# Four-axis gantry robot with a pellet extruder

**Who needs it and why**
- We set up and service large 3D printing cells in customers' halls, and we build the equipment ourselves.
- Customers want moulds and patterns the size of a desk, printed from plastic pellets. We need an overhead robot with three axes of travel and a driven extruder as the fourth.
- Volume: 30 a year.

**Work**
- Print space: 2.2 x 1.8 m and 1.0 m high, over a table whose top is 100 mm above the floor.
- Output: 10 kg/h, with heaters at up to 300 °C.
- Travel: 30 m/min level, 15 m/min up and down.
- Repeatability: 0.5 mm.
- Payload: 120 kg at the nozzle on top of the machine's own parts, for heavier heads later.
- Prints run for up to three days; nobody fills pellets by hand.

**Site**
- Indoors, with pellet dust. The customer fences the cell.
- Floor space 4.5 x 3.6 m, clear height 7.5 m.
- Concrete floor, up to 8 mm out of level under the machine.
- No piece brought in may be longer than 4.5 m or heavier than 200 kg.

**Connections**
- 400 V three-phase, 12 kW.
- Pellets come by air from a dryer on the floor, in a hose of 25 mm outside diameter.
- A chiller on the floor gives 2 l/min of water at 20 °C, in hoses of 8 mm outside diameter.

**Safety**
- Electrical equipment and emergency stop to EN 60204-1.
- If power fails, the head must not drop. No axis may leave its guides, even when driven into its end at full speed.
- A blocked nozzle must not burst the extruder.

# The design

## What the hall and the print ask for

Three load cases size the machine.

- **Hanging weight.** Ram and head come to about 265 kg by estimate. With 120 kg of payload that is 385 kg, or 3.8 kN.
- **Driven into an end.** The absorber must take the moving energy and the motor's push together.
- **Blocked nozzle.** A disc bursts at 350 bar; normal work is at about 200 bar.

## Moving the head, not the print

| Option | At the brief's limits | Verdict |
|---|---|---|
| Table moves in Y | A 1.8 m table with 1.8 m of stroke sweeps 3.6 m, the whole depth allowed | no room for a frame |
| Bridge rises on the posts | Lifts bridge, carriage and head, over 400 kg, on several drives in step | more drives and guides |
| Upright ram through an overhead carriage | Lifts 265 kg on one drive; needs height above the frame | chosen |

At the top of its stroke the ram's cable chain reaches 5.46 m. Feeding the ram in from above takes 6.8 m, which the hall allows.

## A frame that arrives in pieces

Four posts of 177.8 mm square tube carry two flat beams, 177.8 x 101.6 mm. Everything is bolted through welded plates.

With the carriage at one end, a beam takes about 5.6 kN. Over the full 3.45 m it would sag 3.9 mm (FL³/48EI, I = 5.9 x 10⁶ mm⁴). Knee braces at 45° shorten the free middle to 1.41 m, and the sag falls to 0.26 mm.

Both sides have a tie at the floor, but only the left has one at the top: the hopper passes out through the right side. In Y the posts therefore work as cantilevers. About 485 kg at 0.5 m/s² pushes with 243 N and, shared evenly by all four, bends them 0.17 mm. With the bridge at the right end, the two right posts take about four fifths and bend 0.27 mm.

## Two girders, and one with nearly all the weight

One girder with the ram at its side would be twisted by the whole load. Two girders, with rails 369 mm apart, turn that moment into upright forces.

The extruder stands 368 mm right of the ram, so the weight comes almost over the right-hand girder, about 3.1 kN of it. That girder needs no rack or drive and is narrow, 76.2 x 101.6 mm. Its tube alone would sag 2.7 mm over 2.95 m. A 19 mm bar below and the 12.2 mm rail seat above bring this to 0.7 mm, and a camber of 0.45 mm takes out most of the rest. The left girder is wide because it carries rail, rack and the front X drive.

## Force at the racks

All slides use size 25 rails and module 2 racks with 30-tooth pinions (radius 30 mm). Force is motor torque x ratio x 0.9 / 0.03 m.

| Axis | Drive | Rated force | Needed | Speed |
|---|---|---|---|---|
| X | 2 x 3.2 N m, 15:1 | 2,880 N | about 390 N at 0.5 m/s² | 37.7 m/min |
| Y | 3.2 N m, 15:1 | 1,440 N | 243 N | 37.7 m/min |
| Z | 4.8 N m, 30:1 | 4,320 N | 3,780 N to hold 385 kg | 18.8 m/min |

X has a motor at each end. With one motor, the loaded carriage at the far end, 2.5 m away, would put about 610 N m of yaw on blocks 385 mm apart.

The Z brake gives 10 N m and needs 3.8. The Z motor's peak of 12 N m would put 324 N m on a reducer rated at 260, so the drive's current limit must be set to 1.8 times rated torque before the first run: 8.6 N m, which puts 258 N m on it even without losses.

Driven down at full peak, as if that limit were lost, Z brings 14.6 kN x 25 mm plus 19 J. With the motor's rotor that is about 420 J, against absorbers of 500 J.

## Melting 10 kg/h

The screw is 31.5 mm across and turns at 96 rpm. Its last channel is 2.1 mm deep and pumps π²D²Nh sinφ cosφ/2, less the flight: about 15 l/h before back pressure. The root grows from 21.5 to 27.5 mm, so the flight's height falls from 5 to 2 mm, or 2.5:1.

- **Torque:** 205 N m gives 105 MPa in the thin root (16T/πd³).
- **Thrust:** 350 bar on the screw is 27 kN. A roller bearing rated at 100 kN takes it, not the gearbox.
- **Barrel:** the thinnest wall is the 48 mm neck, with 89 MPa of hoop stress at 350 bar.
- **Feed port:** the neck slows the heat and water carries it off. 260 W warms 2 l/min by 1.9 °C.

The rupture disc faces the steel head support, which catches the melt.

## Making thirty a year

At this volume no piece earns a mould or a casting. Tube, plate and sheet do the large work, and machining goes where things must line up.

| Pieces | Material | Process and what it asks |
|---|---|---|
| Posts, beams, girders, ram | S235 tube | sawn, welded; long seats ground afterwards, so 0.5 mm is left on them |
| Feet, pads, end plates, head support | S235 plate | laser-cut; threads and close holes made in a jig |
| Saddles, tower, cheeks | 6061-T6, 20 mm | milled from plate |
| Carriage | 6061-T6, 20 mm | routed from plate |
| Pinions | 16MnCr5 | turned, hobbed, hardened, ground |
| Screw, barrel, die, nozzle | 42CrMo4 | turned; screw lands and barrel bore induction-hardened |
| Hopper, pot, lid | 304 sheet | spun, TIG-welded |
| Troughs, cabinet | DC01 sheet | laser-cut, folded |

Five of the six rails and all four racks need no milled edge: rows of 8 mm pins set them straight. The right girder's rail has no pins; the carriage sets it parallel. Girder shoes and saddles are reamed together with the bridge bolted square.

Motors, reducers, guides, racks, chains, heaters, absorbers and controls are bought.

## Getting power, pellets and water to the head

The harness climbs inside the front left post and lies in a trough. It then passes three chains with a bend radius of 78 mm; a divider keeps the 25 mm pellet hose from the cables. Inside the ram it drops to a junction box. A level switch on the hopper's sight glass calls the dryer.

## Building and servicing

1. Stand the posts, bolt on ties, beams and braces, level, anchor and grout.
2. Fit X rails and racks, saddles, girders and X drives.
3. Lower on the carriage, feed the ram in from above and prop it until its drive is in. Then fit the chains.
4. Build the extruder on a bench and hang it on two dowels.
5. Add hopper, cabinet and cables.

To pull the screw, unwind the spare heater cable, take off both heat shields, the disc and the pressure sensor, unclip the heaters of die and nozzle, hold the barrel by its flats and unscrew the die, loosen the set screw behind its plug and unscrew the tip. The screw's M10 thread then takes a puller.

## Check against the brief

| Target | Verdict |
|---|---|
| Print space | met: 2,496 x 1,996 mm for 2,200 x 1,800, and 1,152 mm over the table for 1,000, between limit switches |
| 10 kg/h | to be tested; 15 l/h before back pressure |
| 300 °C | to be tested |
| Travel speeds | met: 37.7 m/min level for 30, 18.8 up and down for 15 |
| 0.5 mm repeatability | to be tested at rest, where tooth play is 0.16 mm, plus the reducer's; not met while speeding up, when the ram leans 1.4 mm (see weak spots) |
| 120 kg payload | to be tested; Z motor 4.2 of 4.8 N m, girder at 24 MPa, but its sag grows to 1.1 mm |
| Three-day prints, in pellet dust | refill is automatic and the cabinet's air is filtered; endurance to be tested |
| Floor space, height | met: about 4.0 x 3.3 m of 4.5 x 3.6; 5.46 m at work, 6.8 m while the ram goes in, of 7.5 |
| Floor 8 mm out of level | met: levelling screws keep full thread to 9 mm |
| Piece size | met: 3.86 m of 4.5, about 150 kg of 200 |
| 12 kW | to be tested; ratings add up to 11.9 kW (heaters 5.0, screw 2.2, servos 4.5, controls 0.2), without losses, and with them would pass 12 kW. At full speed and the forces needed, the servos give only 0.25 + 0.15 + 1.19 = 1.6 kW (X, Y, Z), so 5.0 + 2.2 + 1.6 + 0.2 = 9.0 kW leaves 3.0 kW for losses |
| Pellet and water hoses | met: 25 mm hose in chains 40 mm high inside, bent to 78 mm where it bears 25; water fittings for 8 mm tube |
| EN 60204-1, power failure | two-channel stop, and a Z brake that closes without power; to be tested |
| Driven into an end | 420 of 500 J; to be tested |
| Blocked nozzle | disc opens at 350 bar, with the barrel at 89 MPa; to be tested |

**Weak spots still open**
- The long ram rocks on the slim girders at an estimated 3 Hz. X and Y therefore print at 0.5 m/s² with eased corners, well below what the motors can do. Even so it leans 1.4 mm while speeding up (a/(2πf)²); stiffer girders or gentler starts must cut that before release.
- The narrow girder carries nearly all the weight. For heavier heads it needs a deeper section, or a height correction in the CNC; neither is in the model yet.
- The flight's feet stay as sharp as the grooving tool leaves them. They need a radius, and a fatigue sum at the drive's 300 N m peak: 154 MPa before the notch.

design.py (build123d, millimetres) builds the pieces and their assembly, and ends with product, the parts list, where each made piece names the folder of its shop programs. Its other words: bodies: what moves as one, the first standing still; joins: how the copies of a body hold; joints: a tree, each at 0 in the pose drawn; stops: copies that meet at the end of a range; couples: gears, screws, belts and cables; cables: drawn only; order: each copy with the way it comes from, and how far; show: about six seconds of the product at work; stands: false if it is held, hung or bolted down; mounted: what a wall, door or bench holds; yearly: how many are made in a year; spec: the ratings, loads, sizes and flows of such a product; drives: what moves each axis; tools: tool points with their payload; tolerances: datums, sizes and fits that matter, by piece. Part 1 of 6:

FILE: design.py
"""Four-axis gantry robot with a pellet extruder: X bridge, Y carriage, Z ram and the extruder's screw."""
from functools import cache
from math import acos, atan2, copysign, cos, degrees, hypot, pi, radians, sin, sqrt, tan

from build123d import *


LOW, HIGH = (Align.CENTER, Align.CENTER, Align.MIN), (Align.CENTER, Align.CENTER, Align.MAX)
UP, DOWN, LEFT, RIGHT, FRONT, BACK = (0, 0, 1), (0, 0, -1), (-1, 0, 0), (1, 0, 0), (0, -1, 0), (0, 1, 0)
SIDES = (-1, 1)


def row(count, pitch, middle=0):
    return [middle + (k - (count - 1) / 2) * pitch for k in range(count)]


def four(dx, dy, x=0, y=0):
    return [(x + i * dx, y + j * dy) for j in SIDES for i in SIDES]


def circle_of(d, start=45, count=4):
    return [(d / 2 * cos(radians(a)), d / 2 * sin(radians(a))) for a in range(start, start + 360, 360 // count)]


# ---------------------------------------------------------------- stock and screws
T1, T2, T3, T5, T6, T10, T13, T16, T19 = 1.21, 1.9, 3.04, 4.76, 6.35, 9.53, 12.7, 15.88, 19.05  # sheet and plate
ALU = 20  # milled aluminium plates
BEND_R = {T1: 1.5, T2: 2, T3: 3.5, T5: 6}  # inside radius of a bend
CLEAR = {3: 3.4, 4: 4.5, 5: 5.5, 6: 6.6, 8: 9, 10: 11, 12: 13.5, 20: 22}
PITCH = {3: 0.5, 4: 0.7, 5: 0.8, 6: 1, 8: 1.25, 10: 1.5, 12: 1.75, 16: 2, 20: 2.5, 24: 3}
SINK = {6: (11, 7), 8: (15, 9)}  # counterbore: diameter, depth
LEAD_IN = 0.5
CLINCH_D = 5.4  # hole for a self-clinching nut M4
DOWEL, DOWEL_SLIP, SHORT_DOWEL, LONG_DOWEL = 8, 8.03, 24, 32  # pressed into one piece, a slip fit in the other
DOWEL_DRILL = 7.8

# From buffer to buffer. The long ram rocks on the slim girders at about 3 Hz, so X and Y print with 0.5 m/s2 and eased corners.
X_RANGE, Y_RANGE, Z_RANGE = (-1100, 1400), (-990, 1010), (-660, 560)

# ---------------------------------------------------------------- frame
POST_X, POST_Y = 1725, 1450
POST, WALL = 177.8, 6.35
BEAM_Z, BEAM_H, BEAM_L = 3200, 101.6, 3850
POST_L = BEAM_Z - 3 * T16
FOOT, ANCHORS = 320, four(125, 125)
JACK_D, JACK_L, JACKS = 16, 25, four(125, 80)  # levelling screws; the gap that they open under a foot is grouted
CAP, CAP_BOLTS, BEAM_PAD = (380, 200), four(155, 50), (380, 140)
FOOT_GUSSET, CAP_GUSSET, GUSSET_TIP = (65, 215), (95, 170), 10
BRACE, BRACE_WALL, BRACE_RUN = 88.9, 4.76, 904
BRACE_PLATE, BRACE_BOLTS = (230, 150), four(92, 60)
BRACE_X = POST_X - POST / 2 - T16 - T13 - BRACE_RUN  # where a brace meets the beam
BRACE_Z = BEAM_Z - T16 - T13 - BRACE_RUN  # where it meets the post
TIE, TIE_WALL, TIE_Z = 76.2, 3.175, (95, 2985)
TIES = [(-1, TIE_Z[0]), (1, TIE_Z[0]), (-1, TIE_Z[1])]  # side and height; the right side is open above, where the hopper passes
TIE_PLATE, TIE_BOLTS = (150, 130), four(57, 45)
TIE_L = 2 * (POST_Y - T16 - T13) - POST
VENT = 10  # lets the air out of a tube that is welded shut
WAY_D, SMALL_WAY_D, EDGE_GUARD = 72, 52, 1  # holes for the harness, and the rubber that lines them
POST_IN_Z, POST_OUT_Z = 690, 2880  # the harness climbs inside the front left post

# ---------------------------------------------------------------- guides, racks and stops
RAIL_W, RAIL_H, RAIL_WAIST, RAIL_PITCH, RAIL_SINK = 23, 22, 16.6, 60, 9  # profile rail, size 25
BLOCK_H, BLOCK_GAP, BLOCK_W, BLOCK_L, BLOCK_STEEL, BLOCK_DEEP = 40, 5.5, 48, 84, 58, 8
BLOCK_BOLTS = four(17.5, 17.5)
MODULE, TEETH, PRESSURE, BACKLASH = 2, 30, 20, 0.06
PINION_R = MODULE * TEETH / 2
RACK, RACK_PITCH, RACK_SCREW = 24, 125, 14  # 24 x 24 rack; its screws stand 14 behind the pitch line
PINION_W, PINION_L, PINION_LIFT = 24, 38, 2
SET_SCREW_Z = 31
STOP, STOP_WALL, STOP_W, STOP_Z = 76.2, 15.875, 76.2, 45
STOP_HOLES, STOP_DOWELS = four(14, 24, 48), [(48, y) for y in row(2, 24)]
# Shock absorber M33 x 1.5. At full speed, with the drive still pushing at its peak, X and Y bring 170 J to each, and Z 420 J.
BUFFER_D, BUFFER_PITCH, BUFFER_BODY, BUFFER_L, BUFFER_STROKE, BUFFER_Y = 33, 1.5, 83, 40, 25, -14
BUFFER_BUTTON, BUFFER_NUT = (25, 7), (40, BUFFER_D, 6.5)
SWITCH_D, SWITCH_L, SWITCH_OUT, SWITCH_Y = 12, 50, 10, 25  # it stands 5 back from a buffer that is pressed home

X_RAIL_L, Y_RAIL_L, Z_RAIL_L = 3120, 2640, 2520
X_RACK_L, RACK_L = 3000, 2500
# Beams, girders and ram are too long for the mill: after welding they are stress-relieved and straightened to 0.3, and the seats of all
# rails and racks are ground. Rails and racks lie against rows of pins, in place of a milled edge
SEAT_W, SEAT_STOCK, SEAT_PINS, SEAT_PIN_L, RAM_PIN_L = 76.2, 0.5, 5, 16, 12
SEAT_H = T13 - SEAT_STOCK
X_SEAT_Z = BEAM_Z + BEAM_H + SEAT_H
X_SEAT_X, X_SEAT_Y, X_SEAT_L = -225, 1455, 3360
X_RAIL_Y, X_RACK_Y = 1475, 1420

# ---------------------------------------------------------------- servo drives
# frame, pilot, bolt circle, screw, length of the motor, length of its brake
SERVO = {"small": (80, 70, 90, 6, 190, 0), "large": (110, 95, 130, 8, 235, 45)}
# flange, its thickness, bolt circle, pilot, body, length, shaft, collar
REDUCER = {"small": (116, 10, 100, 80, 84, 115, 22, 35), "large": (150, 12, 130, 110, 112, 150, 32, 45)}
MOTOR_SHAFT, MOTOR_SHAFT_L, SERVO_FLANGE, ENCODER_L, SOCKET_L = 19, 35, 10, 36, 28
COLLAR_L, OUTPUT_L = 20, 56  # from the reducer's face
KEY = {22: (6, 6, 3.5, 2.8), 25: (8, 7, 4, 3.3), 32: (10, 8, 5, 3.3)}  # DIN 6885: width, height, depth in shaft and hub
KEY_L = 28
HUB_D = {22: 42, 32: 52}
X_RATIO, Z_RATIO, SCREW_RATIO = 15, 30, 15
FIT = 0.02  # play of a hub on its shaft, of a pilot in its seat

# ---------------------------------------------------------------- bridge
SADDLE_Z, SADDLE_X, SADDLE_Y = X_SEAT_Z + BLOCK_H, (-680, -70), (1330, 1505)
GIRDER_Z = SADDLE_Z + ALU + T13
GIRDER_L, MAIN_X, SIDE_X, SIDE_W = 3020, -535, -150, 76.2
X_BLOCKS, KEY_WAY = (MAIN_X, SIDE_X), 11  # their screws are reached, and come out, through girder and shoe
GIRDER_TOP = GIRDER_Z + BEAM_H
# Two girders span the same two saddles, so the shoes' dowel holes are drilled and reamed through shoe and saddle together, with the
# bridge bolted up square and a mandrel through the front drive pad and bearing seat
SHOE_Y, SHOE_BOLT_Y = (1345, 1505), (1365, 1485)
MAIN_SHOE, MAIN_BOLT_X, SIDE_SHOE, SIDE_BOLT_X = 260, 110, 156, 58
X_DRIVE_X, X_DRIVE_Y = {-1: -550, 1: -316}, X_RACK_Y - PINION_R  # front, rear
PEDESTAL, PEDESTAL_FOOT, PEDESTAL_BOLTS, DRIVE_PAD = 101.6, (168, 120), four(72, 40), 120
PEDESTAL_DOWELS = [(x, 0) for x in row(2, 144)]  # dowels keep reducer and pinion shaft in line
SHAFT_WAY = 46
BEARING_6205 = (25, 52, 15, 33.6)  # bore, outside, width, inner ring
SHAFT_L, SHAFT_COLLAR = 127, (31, 5)
COUPLING_D, COUPLING_L, COUPLING_SCREW_Z = 40, 76, 60
Y_SEAT_Z = GIRDER_TOP + SEAT_H
Y_SEAT_X, Y_SEAT_L, RAIL_SEAT_ENDS = -499, 2644, (-1410, 1440)
CHORD_T, CHORD_L = 19.05, 2640  # flat bar under the side girder, which bears nearly all of ram and head
Y_RAIL_X, Y_RAIL_Y, Y_RACK_X, Y_RACK_Y = (-519, SIDE_X), 20, -464, 50
GIRDER_WAY_Y = 1290
CAP_SCREWS = [(-20, 0), (20, 0)]

# ---------------------------------------------------------------- carriage
RAM_X, RAM_Y, RAM, RAM_WALL = -317, -100, 127, 7.938
RAM_SEAT = RAM / 2 - SEAT_STOCK  # from its axis to the seats of rails and rack
CARRIAGE_Z, CARRIAGE_X, CARRIAGE_Y = Y_SEAT_Z + BLOCK_H, (-550, -118), (-300, 310)
DECK_Z = CARRIAGE_Z + ALU
Y_BLOCKS, Y_DRIVE = (-230, 260), (Y_RACK_X + PINION_R, 245)
WINDOW_TONGUES, WINDOW_RAM, WINDOW_SHIFT, MILL_R = (254, 100), (162, 180), -4, 9
TOWER, TOWER_H = 2 * (RAM_SEAT + BLOCK_H), 324  # inside width; height over the deck
TONGUE_W, TONGUE_L = 90, 111
Z_BLOCKS = (-71, 279)  # over the deck
TOWER_SCREW_Z, FACE_FOOT_X, SIDE_FOOT_Y = row(3, 130, TOWER_H / 2), row(2, 90) + row(2, 210), row(2, 156)  # the heads clear the ram's buffer
FACE_DOWEL_X, TOWER_DOWEL_DEEP = row(2, 150), LONG_DOWEL - ALU
Z_DRIVE = (-40, 139)  # from the ram's axis, over the deck

# ---------------------------------------------------------------- ram and head
RAM_Z, RAM_L = 1830, 2885
Z_RAIL_Z, Z_RACK_Z = 3360, 3335
RAM_SEAT_W, RACK_SEAT_Z = 34, 2080  # a seat takes rail or rack, and its pins
RAM_PAD, CHEEK_Z = (150, 235), 1950
CHEEK_BOLTS = [(x, z) for x in row(2, 116) for z in row(3, 101)]
CHEEK_DOWELS, HEAD_DOWEL_Z = [(0, z) for z in row(2, 202)], 50  # the head is hung on two dowels in the cheeks' ends
CHEEK_X, CHEEK_H = (-81, 232), 248  # from the ram's axis
CHEEK_Y = RAM / 2 + T16 + ALU / 2
HOSE_WAY_Z, CABLE_WAY_Z = 2780, 2150  # holes in the ram's back
BOX, BOX_X, BOX_SCREWS = (140, 200, 70), 140, [(0, -110), (0, 110)]  # junction box behind the rear cheek
SUPPORT_X, SUPPORT_W, SUPPORT_Z = RAM_X + CHEEK_X[1], 200, (843, 2074)
STAND_OFF = 120  # from the support to the screw's axis
HEAD_X = SUPPORT_X + T16 + STAND_OFF
GEAR_Z, GEAR_H, GEAR_W, GEAR_NOSE, GEAR_PILOT = 1850, 190, 152, 90, 100
GEAR_BOLTS = [(y, z) for y in row(2, 100) for z in (30, 160)]
MOTOR_Z, MOTOR_D, MOTOR_L, COWL_L = 225, 196, 335, 112  # over the gear's face
FLANGE_D, FLANGE_BOLTS = 150, circle_of(125)

# the extruder's inside
SHANK_D, SHANK_L, GEAR_SHAFT_L, GEAR_KEY_L = 25, 58, 45, 36
SCREW_KEY_L, SCREW_KEY_SUNK = 45, 0.5  # so much deeper than DIN 6885, that the key's corners pass the barrel's bore
BEARING_6210, THRUST, SEAL = (50, 90, 20, 62.5), (50, 78, 22), (50, 72, 8)
HOUSING_L, SPIGOT_L, THROAT_L, THROAT_D, THROAT_FLANGE = 82, 4, 191, 105, 18
HOUSING_Z = GEAR_Z - HOUSING_L
THROAT_Z = HOUSING_Z - THROAT_L
QUILL_Z, QUILL_L, QUILL_SCREWS = HOUSING_Z - 23, 99, (53, 66)  # set screws on the shank and on the gear's shaft
THRUST_Z = HOUSING_Z + 48
# Water runs round the throat in three drilled ways, just under the feed port, and takes away the 260 W that the barrel's neck passes.
WATER_Z, WATER_AT, WATER_D, WATER_FLAT, WATER_FLAT_H = 46, 27, 8.8, 39, 24
PIPE_THREAD, PIPE_PITCH, PIPE_THREAD_L = 9.728, 0.907, 14  # G1/8
BORE, BARREL_D, BARREL_L = 31.75, 63.5, 535
JOINT_D, JOINT_PITCH, JOINT_THREAD_L, JOINT_L = 56, 2, 30, 38  # M56 x 2 at both ends of the barrel, drawn up with 400 N m
PILOT_D, PILOT_PLAY = 50, 0.05  # H7/f7; beyond each thread a pilot centres the barrel
BARREL_Z = THROAT_Z + JOINT_L - BARREL_L
NECK_D, NECK_Z = 48, 472
BARREL_FLATS, DIE_FLATS = (55, 448, 470), (65, 0, 20)  # for spanners: across flats, from and to
DIE_D, DIE_L, MELT_D, DIE_CONE, DIE_THROAT = 76.2, 268, 12, 16, 22
DIE_Z = BARREL_Z + JOINT_L - DIE_L
# Melt ports M14 x 1.5 with a 45 degree seat, for the rupture disc and the pressure sensor. The barrel's end is lapped until they face
# the head support, which catches what a burst disc lets out. Diameters, and distances from the die's axis.
MELT_PORT_Z, MELT_THREAD, MELT_PITCH, MELT_TIP_D, MELT_SEAT, MELT_THREAD_AT = (990, 1030), 14, 1.5, 7.9, 11.6, 19
NOZZLE_L, NOZZLE_AF, NOZZLE_HEX, NOZZLE_D, NOZZLE_THREAD, NOZZLE_BORE, NOZZLE_LAND = 155, 38.1, 25, 36, 24, 6, 58
NOZZLE_THREAD_L, NOZZLE_STUB_L, DIE_THREAD_L, DIE_CORE_L = 32, 41, 33, 40  # the stub's end seals in the die, the hexagon stays free
NOZZLE_Z = DIE_Z + DIE_CORE_L - NOZZLE_STUB_L - NOZZLE_L
SCREW_D, SCREW_LEAD, SCREW_LAND, SCREW_L, SCREW_COLLAR = 31.5, 32, 4, 655, 20  # its length counts to its shoulder
# screw and barrel are nitrided in the trade; here lands and bore are induction-hardened and ground
# the root at the tip and at the inlet, which squeeze the melt 2.5 to 1; where the metering, the melting and the feed zone end
SCREW_ROOTS, SCREW_ZONES = (27.5, 21.5), (128, 352, 600)
SCREW_FILLET = 3  # between root and collar
# the flight's feet are rounded in the trade; here they are as the grooving tool leaves them
TIP_D, TIP_L, TIP_FLATS, TIP_THREAD, TIP_STUB_L = 12, 22, (13, 0, 11), 10, 16  # with the tip out, the screw's thread takes a puller
PORT_Z, PORT_ANGLE, PORT_D, PORT_SEAT = 53, 45, 28.5, 44  # where the feed port's axis meets the throat's
# band heaters: lower edges; bore, outside, length, and the height of the terminals
BARREL_HEATERS, BARREL_HEATER = (1125, 1290, 1415), (BARREL_D, 90, 110, 55)
MELT_HEATER_Z, MELT_HEATER = 962, (DIE_D, 96, 150, 118)  # the head's fan blows on this one
DIE_HEATER_Z, DIE_HEATER = 872, (DIE_D, 125, 65, 32)
NOZZLE_HEATER_Z, NOZZLE_HEATER = 745, (NOZZLE_D, 54, 70, 35)

SHIELD, SHIELD_Z, RIB_EDGE = 200, (935, 1265, 1622), 15  # across flats; its edges; from an edge to a rib
RIB_Z = [SHIELD_Z[0] + RIB_EDGE, SHIELD_Z[1] - RIB_EDGE, SHIELD_Z[1] + RIB_EDGE, SHIELD_Z[2] - RIB_EDGE]
RIB_TAIL, RIB_BORE, RIB_SCREW_Y, SHIELD_SCREW_X = 76, 134, row(2, 50), row(2, 44)
FAN, FAN_T, FAN_BORE, FAN_SCREWS, HEAD_FAN_Z = 120, 25, 116, four(52.5, 52.5), 1040
GUARD_Z, GUARD_H, GUARD_W, GUARD_L, GUARD_TAB = 705, 135, 120, 154, (80, 60)
GUARD_SCREWS = [(y, GUARD_H + 35) for y in RIB_SCREW_Y]

# ---------------------------------------------------------------- hopper
HOPPER_X = 315
FEED_D, FEED_WALL, FEED_R, WELD_PLAY = 31.75, 1.6, 80, 0.3
STAY_Z, STAY_W, STAY_LEG, STAY_SCREWS = 2043, 72, 60, [(y, -22) for y in row(2, 50)]
POT_Z, POT_D, POT_H, POT_CONE, POT_BASE = 2118, 150, 132, 68, 48
RING_D, RING_BORE, RING_SCREWS = 186, 128, circle_of(166)
GLASS_D, GLASS_WALL, GLASS_L, GASKET, SQUEEZE = 140, 5, 100, (159.8, 128, 4), 0.75
GLASS_Z = POT_Z + POT_H + T6 + GASKET[2] - SQUEEZE
HOPPER_Z = GLASS_Z + GLASS_L - SQUEEZE + GASKET[2] + T6
HOPPER_D, HOPPER_H, HOPPER_CONE, HOPPER_BASE, HOPPER_MOUTH, RIM_D = 215, 222, 108, 84, 60, 240
LID_SEAL, LID_SQUEEZE, LID_H, LID_TOP, LID_SKIRT, SPIN_R, RIM_R = 3, 0.3, 50, 130, 18, 6, 4
LID_Z = HOPPER_Z + HOPPER_H + LID_SEAL - 2 * LID_SQUEEZE
ELBOW_D, ELBOW_WALL, ELBOW_R, ELBOW_IN, ELBOW_RISE, ELBOW_OUT = 22.225, 1.2, 45, 45, 48, 65
FILTER_Y, FILTER_THREAD, FILTER = 38, 32, (50, 130)  # the conveying air, 22 m3/h, leaves by a cartridge inside the lid

# ---------------------------------------------------------------- drag chains and their troughs
LINK, CHAIN_H, CHAIN_W, CHAIN_SIDE, CHAIN_END, CHAIN_SCREW = 65, 50, 85, 4, 10, 20
CHAIN_RISE = LINK * (1 + 2 * sin(radians(45)))  # between the two runs
CHAIN_DIVIDER = {"X": 7.5, "Y": -7.5, "Z": 7.5}  # keeps the pellet hose from the cables
CHAIN_LINKS = {"X": (17, 16), "Y": (16, 12), "Z": (20, 6)}  # in the fixed and in the moving run
TROUGH_W, TROUGH_IN, TROUGH_OUT, TROUGH_SCREW_Z = 100, 75, 55, 62
X_TROUGH_Z, X_TROUGH_ENDS = 3208, (-1930, -285, 1625)
Y_TROUGH_Z, Y_TROUGH_ENDS = DECK_Z + T5 - CHAIN_RISE - T2, (-1200, 150, 1500)
TROUGH_SCREWS = 4
X_CHAIN_Y, Y_CHAIN_X = -POST_Y - POST / 2 - TROUGH_W / 2, SIDE_X + SIDE_W / 2 + TROUGH_W / 2
X_BEND, Y_BEND = SIDE_X + (CHAIN_LINKS["X"][1] + 0.5) * LINK, 1010
Z_BEND = RAM_Z + RAM_L + CHAIN_LINKS["Z"][1] * LINK
X_ARM_Z = X_TROUGH_Z + T2 + CHAIN_RISE  # the chain's moving end lies on the arm
ARM_W, Y_ARM_Y = 70, Y_BEND - (CHAIN_LINKS["Y"][1] + 0.5) * LINK
GUIDE_Y = RAM_Y + RAM / 2 - RAM_WALL + CHAIN_RISE  # the Z chain's guide stands behind the ram
GUIDE_W, GUIDE_D, GUIDE_H, GUIDE_NOTCH = 92, 50, 1540, 150
GUIDE_FOOT, GUIDE_SCREWS = (150, 110), four(63, 43)

# ---------------------------------------------------------------- cabinet; its places count from its front left bottom corner
CAB_X, CAB_Y, CAB_Z = -POST_X + POST / 2 + T16, -1560, 805
CAB_W, CAB_D, CAB_H, CAB_SLOPE, CAB_LIP = 620, 305, 980, (125, 105), 26
CAB_PAD_Z = 825
SHELF_L, SHELF_H, SHELF_D = 588, 35, 270
FLOOR_SCREWS = four(250, 105, CAB_W / 2, CAB_D / 2)
HARNESS_HOLE, GROMMET_D, GLAND_HOLE, GLAND_D = (200, 215), 80, (115, 190), 32
CNC_AT, CNC, HEAT_AT, HEAT, BEZEL, BEZEL_T = (175, 482), (290, 560), (449, 565), (182, 270), 15, 4
CNC_SCREWS = four((CNC[0] - BEZEL) / 2, (CNC[1] - BEZEL) / 2)
HEAT_SCREWS = four((HEAT[0] - BEZEL) / 2, (HEAT[1] - BEZEL) / 2)
STOP_BUTTON_AT = (-91, -175)
CAB_FAN_AT, GRILLE_T = (183, 778), 8
HOOD_AT, HOOD, HOOD_LIP, HOOD_SCREWS = (167, 208), (290, 136), 18, four(120, 45)  # over the roof's vent
HOOD_RISE, ROOF_MAT, ROOF_SLOTS = 30, (280, 120), row(6, 14)  # warm air leaves by slots and a mat under the hood
FLOOR_EARTH, COVER_EARTH, POST_EARTH_Z, HEAD_EARTH = (480, 265), (90, 45), 600, (60, 1720)  # studs
ISOLATOR_AT, ISOLATOR_SCREWS = (235, 560), four(24, 24)
# The cover is a door, hinged beside the post; its rim laps over the cabinet. Its places count from its middle
COVER_RIM, COVER_GAP, COVER_SEAL, COVER_SQUEEZE = 15, 1.5, (15, 5), 1.5
COVER = (CAB_W + 2 * (COVER_GAP + T2), CAB_H + 2 * (COVER_GAP + T2))
COVER_Y = CAB_D + COVER_SEAL[1] - COVER_SQUEEZE  # its inner face
HINGE_D, HINGE_L, HINGE_PIN, HINGE_LIFT, HINGE_RING = 12, 60, 7, 22, 1
HINGE_Y = COVER_Y + T2 - COVER_RIM - sqrt((HINGE_D / 2) ** 2 - (HINGE_D / 2 - COVER_GAP - T2) ** 2)  # it touches the wall and the rim's edge
LOCK_D, LOCK_FLAT, LOCK_L, LOCK_CAM, LOCK_RAMP, LOCK_EDGE = 22, 20, 18, 45, (6, 2), 52
COVER_FIXINGS = row(2, 640)  # heights of hinges and locks
COVER_LOCKS = [(LOCK_EDGE - CAB_W / 2, z) for z in COVER_FIXINGS]
INLET_Z, INLET_FILTER = -310, (430, 220, 10)
INLET_SCREWS = four(207, 102)
PLATE, PLATE_Y, PLATE_Z, BAR = (540, 800), 105, 455, (25.4, 6.35)
PLATE_SCREWS = [(x, y) for y in row(2, 770) for x in row(3, 250)]
# switchgear on the mounting plate, as seen from the back: width, height, depth and places
GEAR = {"Servo drive": ((70, 170, 160), [(x, 250) for x in row(4, 78, -55)]),
        "Inverter": ((100, 170, 150), [(160, 250)]),
        "Braking resistor": ((40, 170, 60), [(-240, 250)]),
        "Heater relay": ((45, 60, 70), [(x, 40) for x in row(6, 47, 117)]),
        "Breaker": ((54, 85, 70), [(205, -130)]),
        "Heater breaker": ((54, 85, 70), [(-40, -130)]),
        "Supply breaker": ((18, 85, 70), [(250, -130)]),
        "Contactor": ((45, 80, 90), [(135, -130), (75, -130)]),
        "Safety relay": ((23, 100, 110), [(15, -130)]),
        "Terminal strip": ((400, 70, 60), [(0, -280)])}
LUG = 8  # from a unit to its screws
SUPPLY, SUPPLY_AT, SUPPLY_SCREWS = (215, 115, 30), (-140, 40), four(75, 25)
BOARD, BOARD_AT, BOARD_SCREWS, STANDOFF_L = (110, 80, 1.6), (-140, -130), four(50, 35), 10
BOARD_PLUGS = [(-28, 33), (20, 33), (0, -33)]  # supply; brake and CNC; limit switches

# ---------------------------------------------------------------- places that follow from the sizes
X_STOPS = (SADDLE_X[0] + X_RANGE[0] - BUFFER_L, SADDLE_X[1] + X_RANGE[1] + BUFFER_L)
Y_STOPS = (CARRIAGE_Y[0] + Y_RANGE[0] - BUFFER_L, CARRIAGE_Y[1] + Y_RANGE[1] + BUFFER_L)
Z_STOPS = (CARRIAGE_Z - Z_RANGE[1] - BUFFER_L, DECK_Z + TOWER_H - Z_RANGE[0] + BUFFER_L)
GUIDE_AT = (RAM_X, GUIDE_Y - GUIDE_D / 2)
ARM_SCREWS = [(SIDE_X, Y_ARM_Y + y) for y in row(2, 40)]
TOWER_FEET = ([(x, j * (TOWER + ALU) / 2) for j in SIDES for x in FACE_FOOT_X]
              + [(i * (TOWER + ALU) / 2, y) for i in SIDES for y in SIDE_FOOT_Y])
TOWER_DOWELS = [(x, j * (TOWER + ALU) / 2) for j in SIDES for x in FACE_DOWEL_X]
FACE_SCREWS = [(i * (TOWER + ALU) / 2, z) for i in SIDES for z in TOWER_SCREW_Z]
SUPPORT_SCREWS = [(j * CHEEK_Y, CHEEK_Z + z) for j in SIDES for _, z in CHEEK_BOLTS[:3]]
SUPPORT_DOWELS = [(j * CHEEK_Y, CHEEK_Z + HEAD_DOWEL_Z) for j in SIDES]
FEED_RUN = (HOPPER_X - HEAD_X) / cos(radians(PORT_ANGLE)) - PORT_SEAT  # from the port's seat to the tube's corner
FEED_RISE = POT_Z - THROAT_Z - PORT_Z - (HOPPER_X - HEAD_X) * tan(radians(PORT_ANGLE))  # and on to the pot
STAY_L = HOPPER_X - HEAD_X - GEAR_NOSE


def rail_holes(length, middle=0):
    return row(length // RAIL_PITCH, RAIL_PITCH, middle)


def rack_holes(length, middle=0):
    return row(length // RACK_PITCH, RACK_PITCH, middle)


def seat_pins(length, middle=0):
    return row(SEAT_PINS, round(length / (SEAT_PINS - 1) - 30, -1), middle)


def stop_holes(heels, pattern=STOP_HOLES):
    """Along the slide, and across it."""
    return [(heel + way * s, across) for heel, way in zip(heels, SIDES) for s, across in pattern]


def key_ways(side):
    """Over the screws of the X block under a girder's front (-1) or rear (1) end."""
    return [(x, side * X_RAIL_Y + y) for x, y in BLOCK_BOLTS]


def trough_holes(start, end):
    return row(TROUGH_SCREWS, round((end - start - 100) / (TROUGH_SCREWS - 1), -1), (start + end) / 2)


def chain_end(axis, run):
    """From the chain's bend back to the screws of its fixed (0) or moving (1) end."""
    return (CHAIN_LINKS[axis][run] + 0.5) * LINK


# ================================================================ features that many pieces share
def facing(x, y, z, out, along=None):
    """A place on a face, with its z axis pointing out of that face."""
    return Plane((x, y, z), x_dir=along or (BACK if abs(out[0]) > 0.5 else RIGHT), z_dir=out).location


def drill(places, d, depth):
    with Locations(*places):
        Cylinder(d / 2, depth, align=HIGH, mode=Mode.SUBTRACT)


def on(z, points):
    return [(x, y, z) for x, y in points]


def tap_blind(places, d, depth):
    drill(places, d, depth)
    drill(places, round(d - PITCH[d], 1), depth + 3 * PITCH[d])


def dowel_blind(places, depth):
    """For a dowel that goes in so deep."""
    drill(places, DOWEL, depth + 2)
    drill(places, DOWEL_DRILL, depth + 2.5)


def spanner_flats(af, start, end, across):
    with Locations(*[(i * (af + across) / 2, 0, start) for i in SIDES]):
        Box(across, across, end - start, align=LOW, mode=Mode.SUBTRACT)


def counterbore(places, d):
    with Locations(*places):
        CounterBoreHole(CLEAR[d] / 2, SINK[d][0] / 2, SINK[d][1])


def box_section(plane, w, h, wall):
    with BuildSketch(plane) as section:
        RectangleRounded(w, h, 2 * wall)
        RectangleRounded(w - 2 * wall, h - 2 * wall, wall, mode=Mode.SUBTRACT)
    return section.sketch


def half_section(*points):
    """(radius, height) all round the section of a turned piece."""
    with BuildSketch(Plane.XZ) as section:
        with BuildLine():
            Polyline(*points, close=True)
        make_face()
    return section.sketch


def sheet_section(plane, t, radius, *points):
    """A bent or spun sheet, edge on: the metal lies to the left of the line."""
    with BuildSketch(plane) as section:
        with BuildLine():
            FilletPolyline(*points, radius=radius)
            offset(amount=t, side=Side.LEFT)
        make_face()
    return section.sketch


def folded(plane, t, *points):
    """The points are the outside corners, and every bend turns left."""
    return sheet_section(plane, t, BEND_R[t] + t, *points)


def plate(size, t, holes=(), d=0, corner=6):
    with BuildPart() as piece:
        with BuildSketch():
            RectangleRounded(*size, corner)
        extrude(amount=t)
        if holes:
            drill(on(t, holes), d, t)
    return piece.part


def hub_keyway(d, length):
    width, _, _, depth = KEY[d]
    Box(d / 2 + depth, width, length, align=(Align.MIN, Align.CENTER, Align.MIN), mode=Mode.SUBTRACT)


def key_outline(d, z, length, sunk=0):
    """A key's outline on the floor of its seat, on the shaft's +x side."""
    with BuildSketch(Plane.YZ.offset(d / 2 - KEY[d][2] - sunk)) as outline:
        with Locations((0, z)):
            SlotOverall(length, KEY[d][0], rotation=90)
    return outline.sketch


# ================================================================ frame
@cache
def make_post():
    with BuildPart() as post:
        extrude(box_section(Plane.XY, POST, POST, WALL), POST_L)
    return post.part


def make_cabinet_post():
    with BuildPart() as post:
        add(make_post())
        drill([facing(0, POST / 2, POST_IN_Z - T16, BACK), facing(-POST / 2, 0, POST_OUT_Z - T16, LEFT)], WAY_D, WALL)
    return post.part


@cache
def make_foot():
    with BuildPart() as foot:
        add(plate((FOOT, FOOT), T16, ANCHORS + [(0, 0)], CLEAR[20], 15))  # the middle hole vents the post
        drill(on(T16, JACKS), JACK_D, T16)
    return foot.part


@cache
def make_cap():
    return plate(CAP, T16, CAP_BOLTS, 14, 10)


def gusset(w, h):
    with BuildPart() as piece:
        with BuildSketch():
            Polygon((GUSSET_TIP, 0), (w, 0), (w, GUSSET_TIP), (GUSSET_TIP, h), (0, h), (0, GUSSET_TIP), align=None)
        extrude(amount=T10 / 2, both=True)
    return piece.part


@cache
def make_foot_gusset():
    return gusset(*FOOT_GUSSET)


@cache
def make_cap_gusset():
    return gusset(*CAP_GUSSET)


@cache
def make_rear_beam():
    with BuildPart() as beam:
        extrude(box_section(Plane.YZ, POST, BEAM_H, WALL), BEAM_L / 2, both=True)
    return beam.part


def make_front_beam():
    screws = trough_holes(*X_TROUGH_ENDS[:2]) + trough_holes(*X_TROUGH_ENDS[1:])
    with BuildPart() as beam:
        add(make_rear_beam())
        drill([facing(x, -POST / 2, X_TROUGH_Z + TROUGH_SCREW_Z - BEAM_Z - BEAM_H / 2, FRONT) for x in screws], 6, WALL)
    return beam.part


@cache
def make_beam_cap():
    return plate((POST - WALL, BEAM_H - WALL), T6, [(0, -30)], VENT, 1.5 * WALL)


@cache
def make_beam_pad():
    return plate(BEAM_PAD, T16, CAP_BOLTS, 12)


@cache
def make_brace():
    half = hypot(BRACE_RUN, BRACE_RUN) / 2
    with BuildPart() as brace:
        extrude(box_section(Plane.YZ, BRACE, BRACE, BRACE_WALL), half + BRACE, both=True)
        for i in SIDES:  # mitres of 45 degrees
            split(bisect_by=Plane((i * half, 0, 0), z_dir=(i, 0, -1)), keep=Keep.BOTTOM)
    return brace.part


@cache
def make_brace_plate():
    return plate(BRACE_PLATE, T13, BRACE_BOLTS + [(0, 0)], CLEAR[12])  # the middle hole vents the tube


@cache
def make_brace_pad():
    return plate(BRACE_PLATE, T16, BRACE_BOLTS, 12)


@cache
def make_tie():
    with BuildPart() as tie:
        extrude(box_section(Plane.XZ, TIE, TIE, TIE_WALL), TIE_L / 2, both=True)
    return tie.part


@cache
def make_tie_plate():
    return plate(TIE_PLATE, T13, TIE_BOLTS + [(0, 0)], CLEAR[12])


@cache
def make_tie_pad():
    return plate(TIE_PLATE, T16, TIE_BOLTS, 12)


X_PINS = ([(x, X_RAIL_Y - (RAIL_W + DOWEL) / 2 - X_SEAT_Y) for x in seat_pins(X_RAIL_L)]
          + [(x, X_RACK_Y + RACK - MODULE + DOWEL / 2 - X_SEAT_Y) for x in seat_pins(X_RACK_L)])
X_HEELS = [x - X_SEAT_X for x in X_STOPS]


@cache
def make_beam_seat():
    """Carries rail, rack and stops; the front one is the rear one turned end for end."""
    with BuildPart() as seat:
        Box(X_SEAT_L, SEAT_W, SEAT_H, align=LOW)
        drill([(x, X_RAIL_Y - X_SEAT_Y, SEAT_H) for x in rail_holes(X_RAIL_L)], 6, SEAT_H)
        drill([(x, X_RACK_Y + RACK_SCREW - X_SEAT_Y, SEAT_H) for x in rack_holes(X_RACK_L)], 6, SEAT_H)
        drill(on(SEAT_H, stop_holes(X_HEELS)), 8, SEAT_H)
        drill(on(SEAT_H, X_PINS + stop_holes(X_HEELS, STOP_DOWELS)), DOWEL, SEAT_H)
    return seat.part


@cache
def make_stop():
    with BuildPart() as stop:
        with BuildSketch(Plane.XZ):
            Polygon((0, 0), (STOP, 0), (STOP, STOP_WALL), (STOP_WALL, STOP_WALL), (STOP_WALL, STOP), (0, STOP), align=None)
        extrude(amount=STOP_W / 2, both=True)
        drill(on(STOP_WALL, STOP_HOLES), CLEAR[8], STOP_WALL)
        drill(on(STOP_WALL, STOP_DOWELS), DOWEL_SLIP, STOP_WALL)
        drill([facing(0, BUFFER_Y, STOP_Z, LEFT)], BUFFER_D, STOP_WALL)
        drill([facing(0, SWITCH_Y, STOP_Z, LEFT)], SWITCH_D + 0.5, STOP_WALL)
    return stop.part


def trough(start, end, chain_at=None):
    middle = (start + end) / 2
    with BuildPart() as piece:
        extrude(folded(Plane.YZ, T2, (-TROUGH_W, TROUGH_OUT), (-TROUGH_W, 0), (0, 0), (0, TROUGH_IN)), (end - start) / 2, both=True)
        drill([facing(x - middle, 0, TROUGH_SCREW_Z, BACK) for x in trough_holes(start, end)], CLEAR[6], T2)
        if chain_at is not None:
            drill([(chain_at - middle, y, T2) for y in row(2, 2 * CHAIN_SCREW, -TROUGH_W / 2)], CLEAR[6], T2)
    return piece.part


def make_cable_trough():
    return trough(*X_TROUGH_ENDS[:2])


def make_chain_trough():
    return trough(*X_TROUGH_ENDS[1:], X_BEND - chain_end("X", 0))


# ================================================================ bridge
def saddle_holes(side):
    """Block screws, tapped M10, tapped M8, dowels and the bearing of the front (-1) or rear (1) saddle."""
    def under_shoes(ys):
        return [(g + i * dx, side * y) for g, dx in ((MAIN_X, MAIN_BOLT_X), (SIDE_X, SIDE_BOLT_X)) for i in SIDES for y in ys]

    def under_pedestal(points):
        return [(X_DRIVE_X[1] + x, X_DRIVE_Y + y) for x, y in points if side == 1]

    blocks = [(b + x, y) for b in X_BLOCKS for x, y in key_ways(side)]
    dowels = under_shoes([sum(SHOE_Y) / 2]) + under_pedestal(PEDESTAL_DOWELS)
    return blocks, under_shoes(SHOE_BOLT_Y), under_pedestal(PEDESTAL_BOLTS), dowels, [(X_DRIVE_X[side], side * X_DRIVE_Y)]


def saddle(side):
    x0, y0 = sum(SADDLE_X) / 2, side * sum(SADDLE_Y) / 2
    blocks, shoes, pedestal, dowels, bearing = ([(x - x0, y - y0, ALU) for x, y in holes] for holes in saddle_holes(side))
    with BuildPart() as piece:
        add(plate((SADDLE_X[1] - SADDLE_X[0], SADDLE_Y[1] - SADDLE_Y[0]), ALU, corner=3))
        counterbore(blocks, 6)
        drill(shoes, 10, ALU)
        if pedestal:
            drill(pedestal, 8, ALU)
        drill(dowels, DOWEL, ALU)
        drill(bearing, SHAFT_WAY, ALU)
        drill(bearing, BEARING_6205[1], BEARING_6205[2])  # H7 seat of a 6205
        lead_in(piece, BEARING_6205[1], ALU)
    return piece.part


def lead_in(piece, d, z):
    chamfer([e for e in piece.edges().filter_by(GeomType.CIRCLE) if abs(e.radius - d / 2) < 0.1 and abs(e.arc_center.Z - z) < 0.01], LEAD_IN)


def make_front_saddle():
    return saddle(-1)


def make_rear_saddle():
    return saddle(1)


def make_main_girder():
    with BuildPart() as girder:
        extrude(box_section(Plane.XZ, POST, BEAM_H, WALL), GIRDER_L / 2, both=True)
        drill([(X_DRIVE_X[-1] - MAIN_X, -X_DRIVE_Y, BEAM_H / 2)], SHAFT_WAY, BEAM_H)
        drill(on(BEAM_H / 2, key_ways(-1) + key_ways(1)), KEY_WAY, BEAM_H)
    return girder.part


def make_side_girder():
    screws = trough_holes(*Y_TROUGH_ENDS[:2]) + trough_holes(*Y_TROUGH_ENDS[1:])
    with BuildPart() as girder:
        extrude(box_section(Plane.XZ, SIDE_W, BEAM_H, WALL), GIRDER_L / 2, both=True)
        drill([facing(-SIDE_W / 2, -GIRDER_WAY_Y, 0, LEFT)], WAY_D, SIDE_W)
        drill([facing(-SIDE_W / 2, GIRDER_WAY_Y, 0, LEFT)], SMALL_WAY_D, WALL)
        drill(on(BEAM_H / 2, key_ways(-1) + key_ways(1)), KEY_WAY, BEAM_H)
        drill([facing(SIDE_W / 2, y, Y_TROUGH_Z + TROUGH_SCREW_Z - GIRDER_Z - BEAM_H / 2, RIGHT) for y in screws], 6, WALL)
    return girder.part


@cache
def make_girder_cap():
    return plate((SIDE_W - WALL, BEAM_H - WALL), T6, CAP_SCREWS, 6, 1.5 * WALL)


def shoe(width, bolt_x):
    """The front one; the rear one is turned round."""
    middle = sum(SHOE_Y) / 2
    with BuildPart() as piece:
        add(plate((width, SHOE_Y[1] - SHOE_Y[0]), T13, [(i * bolt_x, middle - y) for i in SIDES for y in SHOE_BOLT_Y], CLEAR[10]))
        drill([(i * bolt_x, 0, T13) for i in SIDES], DOWEL_SLIP, T13)
        drill([(x, middle + y, T13) for x, y in key_ways(-1)], KEY_WAY, T13)
    return piece.part


@cache
def make_main_shoe():
    with BuildPart() as piece:
        add(shoe(MAIN_SHOE, MAIN_BOLT_X))
        drill([(X_DRIVE_X[-1] - MAIN_X, sum(SHOE_Y) / 2 - X_DRIVE_Y, T13)], SHAFT_WAY, T13)  # its rim keeps the bearing down
    return piece.part


@cache
def make_side_shoe():
    return shoe(SIDE_SHOE, SIDE_BOLT_X)


def make_pedestal():
    with BuildPart() as pedestal:
        extrude(box_section(Plane.XY, PEDESTAL, PEDESTAL, BRACE_WALL), BEAM_H)
    return pedestal.part


def make_pedestal_foot():
    with BuildPart() as foot:
        add(plate(PEDESTAL_FOOT, T13, PEDESTAL_BOLTS, CLEAR[8]))
        drill(on(T13, PEDESTAL_DOWELS), DOWEL_SLIP, T13)
        drill([(0, 0, T13)], SHAFT_WAY, T13)
    return foot.part


def reducer_seat(piece, size, x, y, t):
    """Pilot bore and four tapped holes for a reducer's flange."""
    _, _, circle, pilot, *_ = REDUCER[size]
    drill([(x, y, t)], pilot + FIT, t)
    lead_in(piece, pilot, t)
    drill([(x + dx, y + dy, t) for dx, dy in circle_of(circle, 0)], SERVO[size][3], t)


@cache
def make_drive_pad():
    with BuildPart() as pad:
        add(plate((DRIVE_PAD, DRIVE_PAD), T13))
        reducer_seat(pad, "small", 0, 0, T13)
    return pad.part


Y_PINS = ([(Y_RAIL_X[0] + (RAIL_W + DOWEL) / 2 - Y_SEAT_X, y) for y in seat_pins(Y_RAIL_L)]
          + [(Y_RACK_X - RACK + MODULE - DOWEL / 2 - Y_SEAT_X, y) for y in seat_pins(RACK_L, Y_RACK_Y - Y_RAIL_Y)])


def make_rack_seat():
    with BuildPart() as seat:
        Box(SEAT_W, Y_SEAT_L, SEAT_H, align=LOW)
        drill(on(SEAT_H, Y_PINS), DOWEL, SEAT_H)
        drill([(Y_RAIL_X[0] - Y_SEAT_X, y, SEAT_H) for y in rail_holes(Y_RAIL_L)], 6, SEAT_H)
        drill([(Y_RACK_X - RACK_SCREW - Y_SEAT_X, y, SEAT_H) for y in rack_holes(RACK_L, Y_RACK_Y - Y_RAIL_Y)], 6, SEAT_H)
    return seat.part


def make_rail_seat():
    """It has no pins: its rail is set parallel by the carriage. Its girder has a camber of 0.45, which the ram's weight presses flat."""
    with BuildPart() as seat:
        with Locations((0, sum(RAIL_SEAT_ENDS) / 2)):
            Box(SEAT_W, RAIL_SEAT_ENDS[1] - RAIL_SEAT_ENDS[0], SEAT_H, align=LOW)
        drill([(0, y, SEAT_H) for y in rail_holes(Y_RAIL_L, Y_RAIL_Y)], 6, SEAT_H)
        drill([(x, y, SEAT_H) for y, x in stop_holes(Y_STOPS)], 8, SEAT_H)
        drill([(x, y, SEAT_H) for y, x in stop_holes(Y_STOPS, STOP_DOWELS)], DOWEL, SEAT_H)
    return seat.part


def make_girder_chord():
    with BuildPart() as chord:
        Box(SEAT_W, CHORD_L, CHORD_T, align=HIGH)
    return chord.part


@cache
def make_bridge_trough():
    return trough(*Y_TROUGH_ENDS[:2], Y_BEND - chain_end("Y", 0))


def make_bridge_arm():
    """Takes the X chain's moving end along; its origin lies on the girder's cap."""
    shelf = X_ARM_Z - T5 - GIRDER_Z - BEAM_H / 2
    chain = X_CHAIN_Y + GIRDER_L / 2 + T6
    with BuildPart() as arm:
        extrude(folded(Plane.YZ, T5, (chain - CHAIN_W / 2, shelf), (0, shelf), (0, 20)), ARM_W / 2, both=True)
        drill([facing(x, 0, z, BACK) for x, z in CAP_SCREWS], CLEAR[6], T5)
        drill([(0, y, shelf + T5) for y in row(2, 2 * CHAIN_SCREW, chain)], CLEAR[6], T5)
    return arm.part


def gear_outline():
    """Involute teeth, the first of them on +x."""
    base, tip, root = PINION_R * cos(radians(PRESSURE)), PINION_R + MODULE, PINION_R - 1.25 * MODULE

    def flank(r, side, tooth):
        rolled = acos(base / max(r, base))
        half = (pi * MODULE - 2 * BACKLASH) / 4 / PINION_R + tan(radians(PRESSURE)) - radians(PRESSURE) - tan(rolled) + rolled
        return r * cos(2 * pi * tooth / TEETH + side * half), r * sin(2 * pi * tooth / TEETH + side * half)

    with BuildSketch() as outline:
        with BuildLine():
            for k in range(TEETH):
                for side in SIDES:
                    Line(flank(root, side, k), flank(base, side, k))
                    ThreePointArc(*[flank(r, side, k) for r in (base, PINION_R, tip)])
                ThreePointArc(flank(tip, -1, k), flank(tip, 0, k), flank(tip, 1, k))
                ThreePointArc(flank(root, 1, k), flank(root, 0, k + 0.5), flank(root, -1, k + 1))
        make_face()
    return outline.sketch


def pinion(bore):
    with BuildPart() as piece:
        extrude(gear_outline(), PINION_W)
        Cylinder(HUB_D[bore] / 2, PINION_L, align=LOW)
        drill([(0, 0, PINION_L)], bore + FIT, PINION_L)
        lead_in(piece, HUB_D[bore], PINION_L)
        lead_in(piece, bore, PINION_L)
        hub_keyway(bore, PINION_L)
        drill([facing(-HUB_D[bore] / 2, 0, SET_SCREW_Z, LEFT)], 6, HUB_D[bore] / 2)
    return piece.part


@cache
def make_pinion():
    return pinion(22)


def make_ram_pinion():
    return pinion(32)


SHAFT_SEAT_Z = PINION_L + ALU  # the collar stands on the bearing
SHAFT_KEYS = (PINION_L / 2, SHAFT_L - PINION_L / 2)
SHAFT_PROFILE = [(11 - LEAD_IN, 0), (11, LEAD_IN), (11, PINION_L), (12.505 - LEAD_IN, PINION_L), (12.505, PINION_L + LEAD_IN),  # k5 in the 6205
                 (12.505, SHAFT_SEAT_Z), (SHAFT_COLLAR[0] / 2, SHAFT_SEAT_Z), (SHAFT_COLLAR[0] / 2, SHAFT_SEAT_Z + SHAFT_COLLAR[1]),
                 (11, SHAFT_SEAT_Z + SHAFT_COLLAR[1]), (11, SHAFT_L - LEAD_IN), (11 - LEAD_IN, SHAFT_L)]


@cache
def make_pinion_shaft():
    with BuildPart() as shaft:
        revolve(half_section((0, 0), *SHAFT_PROFILE, (0, SHAFT_L)), Axis.Z)
        for z in SHAFT_KEYS:
            extrude(key_outline(22, z, KEY_L), KEY[22][1], mode=Mode.SUBTRACT)
    return shaft.part


@cache
def make_coupling():
    with BuildPart() as sleeve:
        Cylinder(COUPLING_D / 2, COUPLING_L, align=LOW)
        drill([(0, 0, COUPLING_L)], 22 + FIT, COUPLING_L)
        chamfer(sleeve.edges().filter_by(GeomType.CIRCLE), LEAD_IN)
        hub_keyway(22, COUPLING_L)
        drill([facing(-COUPLING_D / 2, 0, COUPLING_SCREW_Z, LEFT)], 6, COUPLING_D / 2)
    return sleeve.part


# ================================================================ carriage
Y_BLOCK_SCREWS = [(rail + x, block + y) for rail in Y_RAIL_X for block in Y_BLOCKS for x, y in BLOCK_BOLTS]


def make_carriage():
    """Its origin lies on the ram's axis."""
    def deck(points):
        return [(x - RAM_X, y - RAM_Y, ALU) for x, y in points]

    with BuildPart() as carriage:
        with BuildSketch():
            with Locations((sum(CARRIAGE_X) / 2 - RAM_X, sum(CARRIAGE_Y) / 2 - RAM_Y)):
                RectangleRounded(CARRIAGE_X[1] - CARRIAGE_X[0], CARRIAGE_Y[1] - CARRIAGE_Y[0], 3)
            RectangleRounded(*WINDOW_TONGUES, MILL_R, mode=Mode.SUBTRACT)
            with Locations((0, WINDOW_SHIFT)):
                RectangleRounded(*WINDOW_RAM, MILL_R, mode=Mode.SUBTRACT)
        extrude(amount=ALU)
        counterbore(deck(Y_BLOCK_SCREWS), 6)
        drill(on(ALU, TOWER_FEET), CLEAR[8], ALU)
        drill(on(ALU, TOWER_DOWELS), DOWEL_SLIP, ALU)
        drill(deck(ARM_SCREWS + [(GUIDE_AT[0] + x, GUIDE_AT[1] + y) for x, y in GUIDE_SCREWS]), 6, ALU)
        reducer_seat(carriage, "small", *deck([Y_DRIVE])[0])
    return carriage.part


@cache
def make_tower_side():
    """Carries two Z blocks, the lower one on a tongue that reaches through the carriage."""
    with BuildPart() as side:
        with BuildSketch():
            Rectangle(TOWER, TOWER_H, align=(Align.CENTER, Align.MIN))
            Rectangle(TONGUE_W, TONGUE_L, align=(Align.CENTER, Align.MAX))
            with Locations(*[(i * (TONGUE_W / 2 + MILL_R), 0) for i in SIDES]):  # reliefs, so that the shoulders stand flat
                Circle(MILL_R, mode=Mode.SUBTRACT)
        extrude(amount=ALU)
        counterbore([(x, block + y, ALU) for block in Z_BLOCKS for x, y in BLOCK_BOLTS], 6)
        tap_blind([facing(i * TOWER / 2, z, ALU / 2, (i, 0, 0)) for i in SIDES for z in TOWER_SCREW_Z], 8, 18)
        tap_blind([facing(x, 0, ALU / 2, FRONT) for x in SIDE_FOOT_Y], 8, 18)
    return side.part


@cache
def make_tower_back():
    with BuildPart() as back:
        Box(TOWER + 2 * ALU, TOWER_H, ALU, align=(Align.CENTER, Align.MIN, Align.MIN))
        counterbore(on(ALU, FACE_SCREWS), 8)
        tap_blind([facing(x, 0, ALU / 2, FRONT) for x in FACE_FOOT_X], 8, 18)
        dowel_blind([facing(x, 0, ALU / 2, FRONT) for x in FACE_DOWEL_X], TOWER_DOWEL_DEEP)
    return back.part


def make_tower_front():
    with BuildPart() as front:
        add(make_tower_back())
        reducer_seat(front, "large", *Z_DRIVE, ALU)
    return front.part


def make_carriage_arm():
    """Takes the Y chain's moving end along."""
    reach = Y_CHAIN_X - SIDE_X
    with BuildPart() as arm:
        with Locations(((reach + CHAIN_W / 2 - 20) / 2, 0)):
            add(plate((reach + CHAIN_W / 2 + 20, ARM_W), T5))
        drill([(0, y - Y_ARM_Y, T5) for _, y in ARM_SCREWS] + [(x, 0, T5) for x in row(2, 2 * CHAIN_SCREW, reach)], CLEAR[6], T5)
    return arm.part

def make_chain_guide():
    w, d = GUIDE_W / 2 + T3, GUIDE_D / 2
    with BuildPart() as guide:
        extrude(folded(Plane.XY, T3, (w, -d), (w, d + T3), (-w, d + T3), (-w, -d)), GUIDE_H, dir=UP)
        with Locations((w - 12, 0, 0)):  # the cables come in from the right
            Box(20, 2 * GUIDE_D, GUIDE_NOTCH, align=(Align.MIN, Align.CENTER, Align.MIN), mode=Mode.SUBTRACT)
        drill([facing(x, d + T3, Z_BEND - chain_end("Z", 0) - DECK_Z - T6, BACK) for x in row(2, 2 * CHAIN_SCREW)], CLEAR[6], T3)
    return guide.part


def make_guide_foot():
    return plate(GUIDE_FOOT, T6, GUIDE_SCREWS, CLEAR[6])


# ================================================================ ram
RACK_BACK = Z_DRIVE[0] + PINION_R + RACK - MODULE  # from the ram's axis
RACK_SEAT_X = RACK_BACK + (DOWEL - RACK) / 2
RAM_PINS = ([facing(i * RAM_SEAT, (RAIL_W + DOWEL) / 2, z - RAM_Z, (i, 0, 0)) for i in SIDES for z in seat_pins(Z_RAIL_L, Z_RAIL_Z)]
            + [facing(RACK_BACK + DOWEL / 2, -RAM_SEAT, z - RAM_Z, FRONT) for z in seat_pins(RACK_L, Z_RACK_Z)])


def make_ram():
    def back(z, x=0):
        return facing(x, RAM / 2, z - RAM_Z, BACK)

    with BuildPart() as ram:
        extrude(box_section(Plane.XY, RAM, RAM, RAM_WALL), RAM_L)
        with Locations(*[(i * RAM / 2, DOWEL / 2) for i in SIDES]):
            Box(2 * SEAT_STOCK, RAM_SEAT_W, RAM_L, align=LOW, mode=Mode.SUBTRACT)
        with Locations((RACK_SEAT_X, -RAM / 2, RACK_SEAT_Z - RAM_Z)):
            Box(RAM_SEAT_W, 2 * SEAT_STOCK, RAM_L, align=LOW, mode=Mode.SUBTRACT)
        drill(RAM_PINS, DOWEL, RAM_WALL)
        drill([facing(i * RAM / 2, 0, z - RAM_Z, (i, 0, 0)) for i in SIDES for z in rail_holes(Z_RAIL_L, Z_RAIL_Z)], 6, RAM_WALL)
        drill([facing(Z_DRIVE[0] + PINION_R + RACK_SCREW, -RAM / 2, z - RAM_Z, FRONT) for z in rack_holes(RACK_L, Z_RACK_Z)], 6, RAM_WALL)
        drill([back(z, x) for z, x in stop_holes(Z_STOPS)], 8, RAM_WALL)
        drill([back(z, x) for z, x in stop_holes(Z_STOPS, STOP_DOWELS)], DOWEL, RAM_WALL)
        drill([back(Z_BEND - chain_end("Z", 1), x) for x in row(2, 2 * CHAIN_SCREW)], CLEAR[6], RAM_WALL)
        drill([back(HOSE_WAY_Z), back(CABLE_WAY_Z)], SMALL_WAY_D, RAM_WALL)
    return ram.part


@cache
def make_ram_pad():
    with BuildPart() as pad:
        add(plate(RAM_PAD, T16, CHEEK_BOLTS, 10))
        drill(on(T16, CHEEK_DOWELS), DOWEL, T16)
    return pad.part


@cache
def make_cheek():
    """Its y axis points down."""
    with BuildPart() as cheek:
        with Locations((sum(CHEEK_X) / 2, 0)):
            Box(CHEEK_X[1] - CHEEK_X[0], CHEEK_H, ALU, align=LOW)
        drill(on(ALU, CHEEK_BOLTS), CLEAR[10], ALU)
        drill(on(ALU, CHEEK_DOWELS), DOWEL_SLIP, ALU)
        tap_blind([(BOX_X + x, y, ALU) for x, y in BOX_SCREWS], 5, 9)
        tap_blind([facing(CHEEK_X[1], z, ALU / 2, RIGHT) for _, z in CHEEK_BOLTS[:3]], 10, 22)
        dowel_blind([facing(CHEEK_X[1], -HEAD_DOWEL_Z, ALU / 2, RIGHT)], LONG_DOWEL / 2)
    return cheek.part
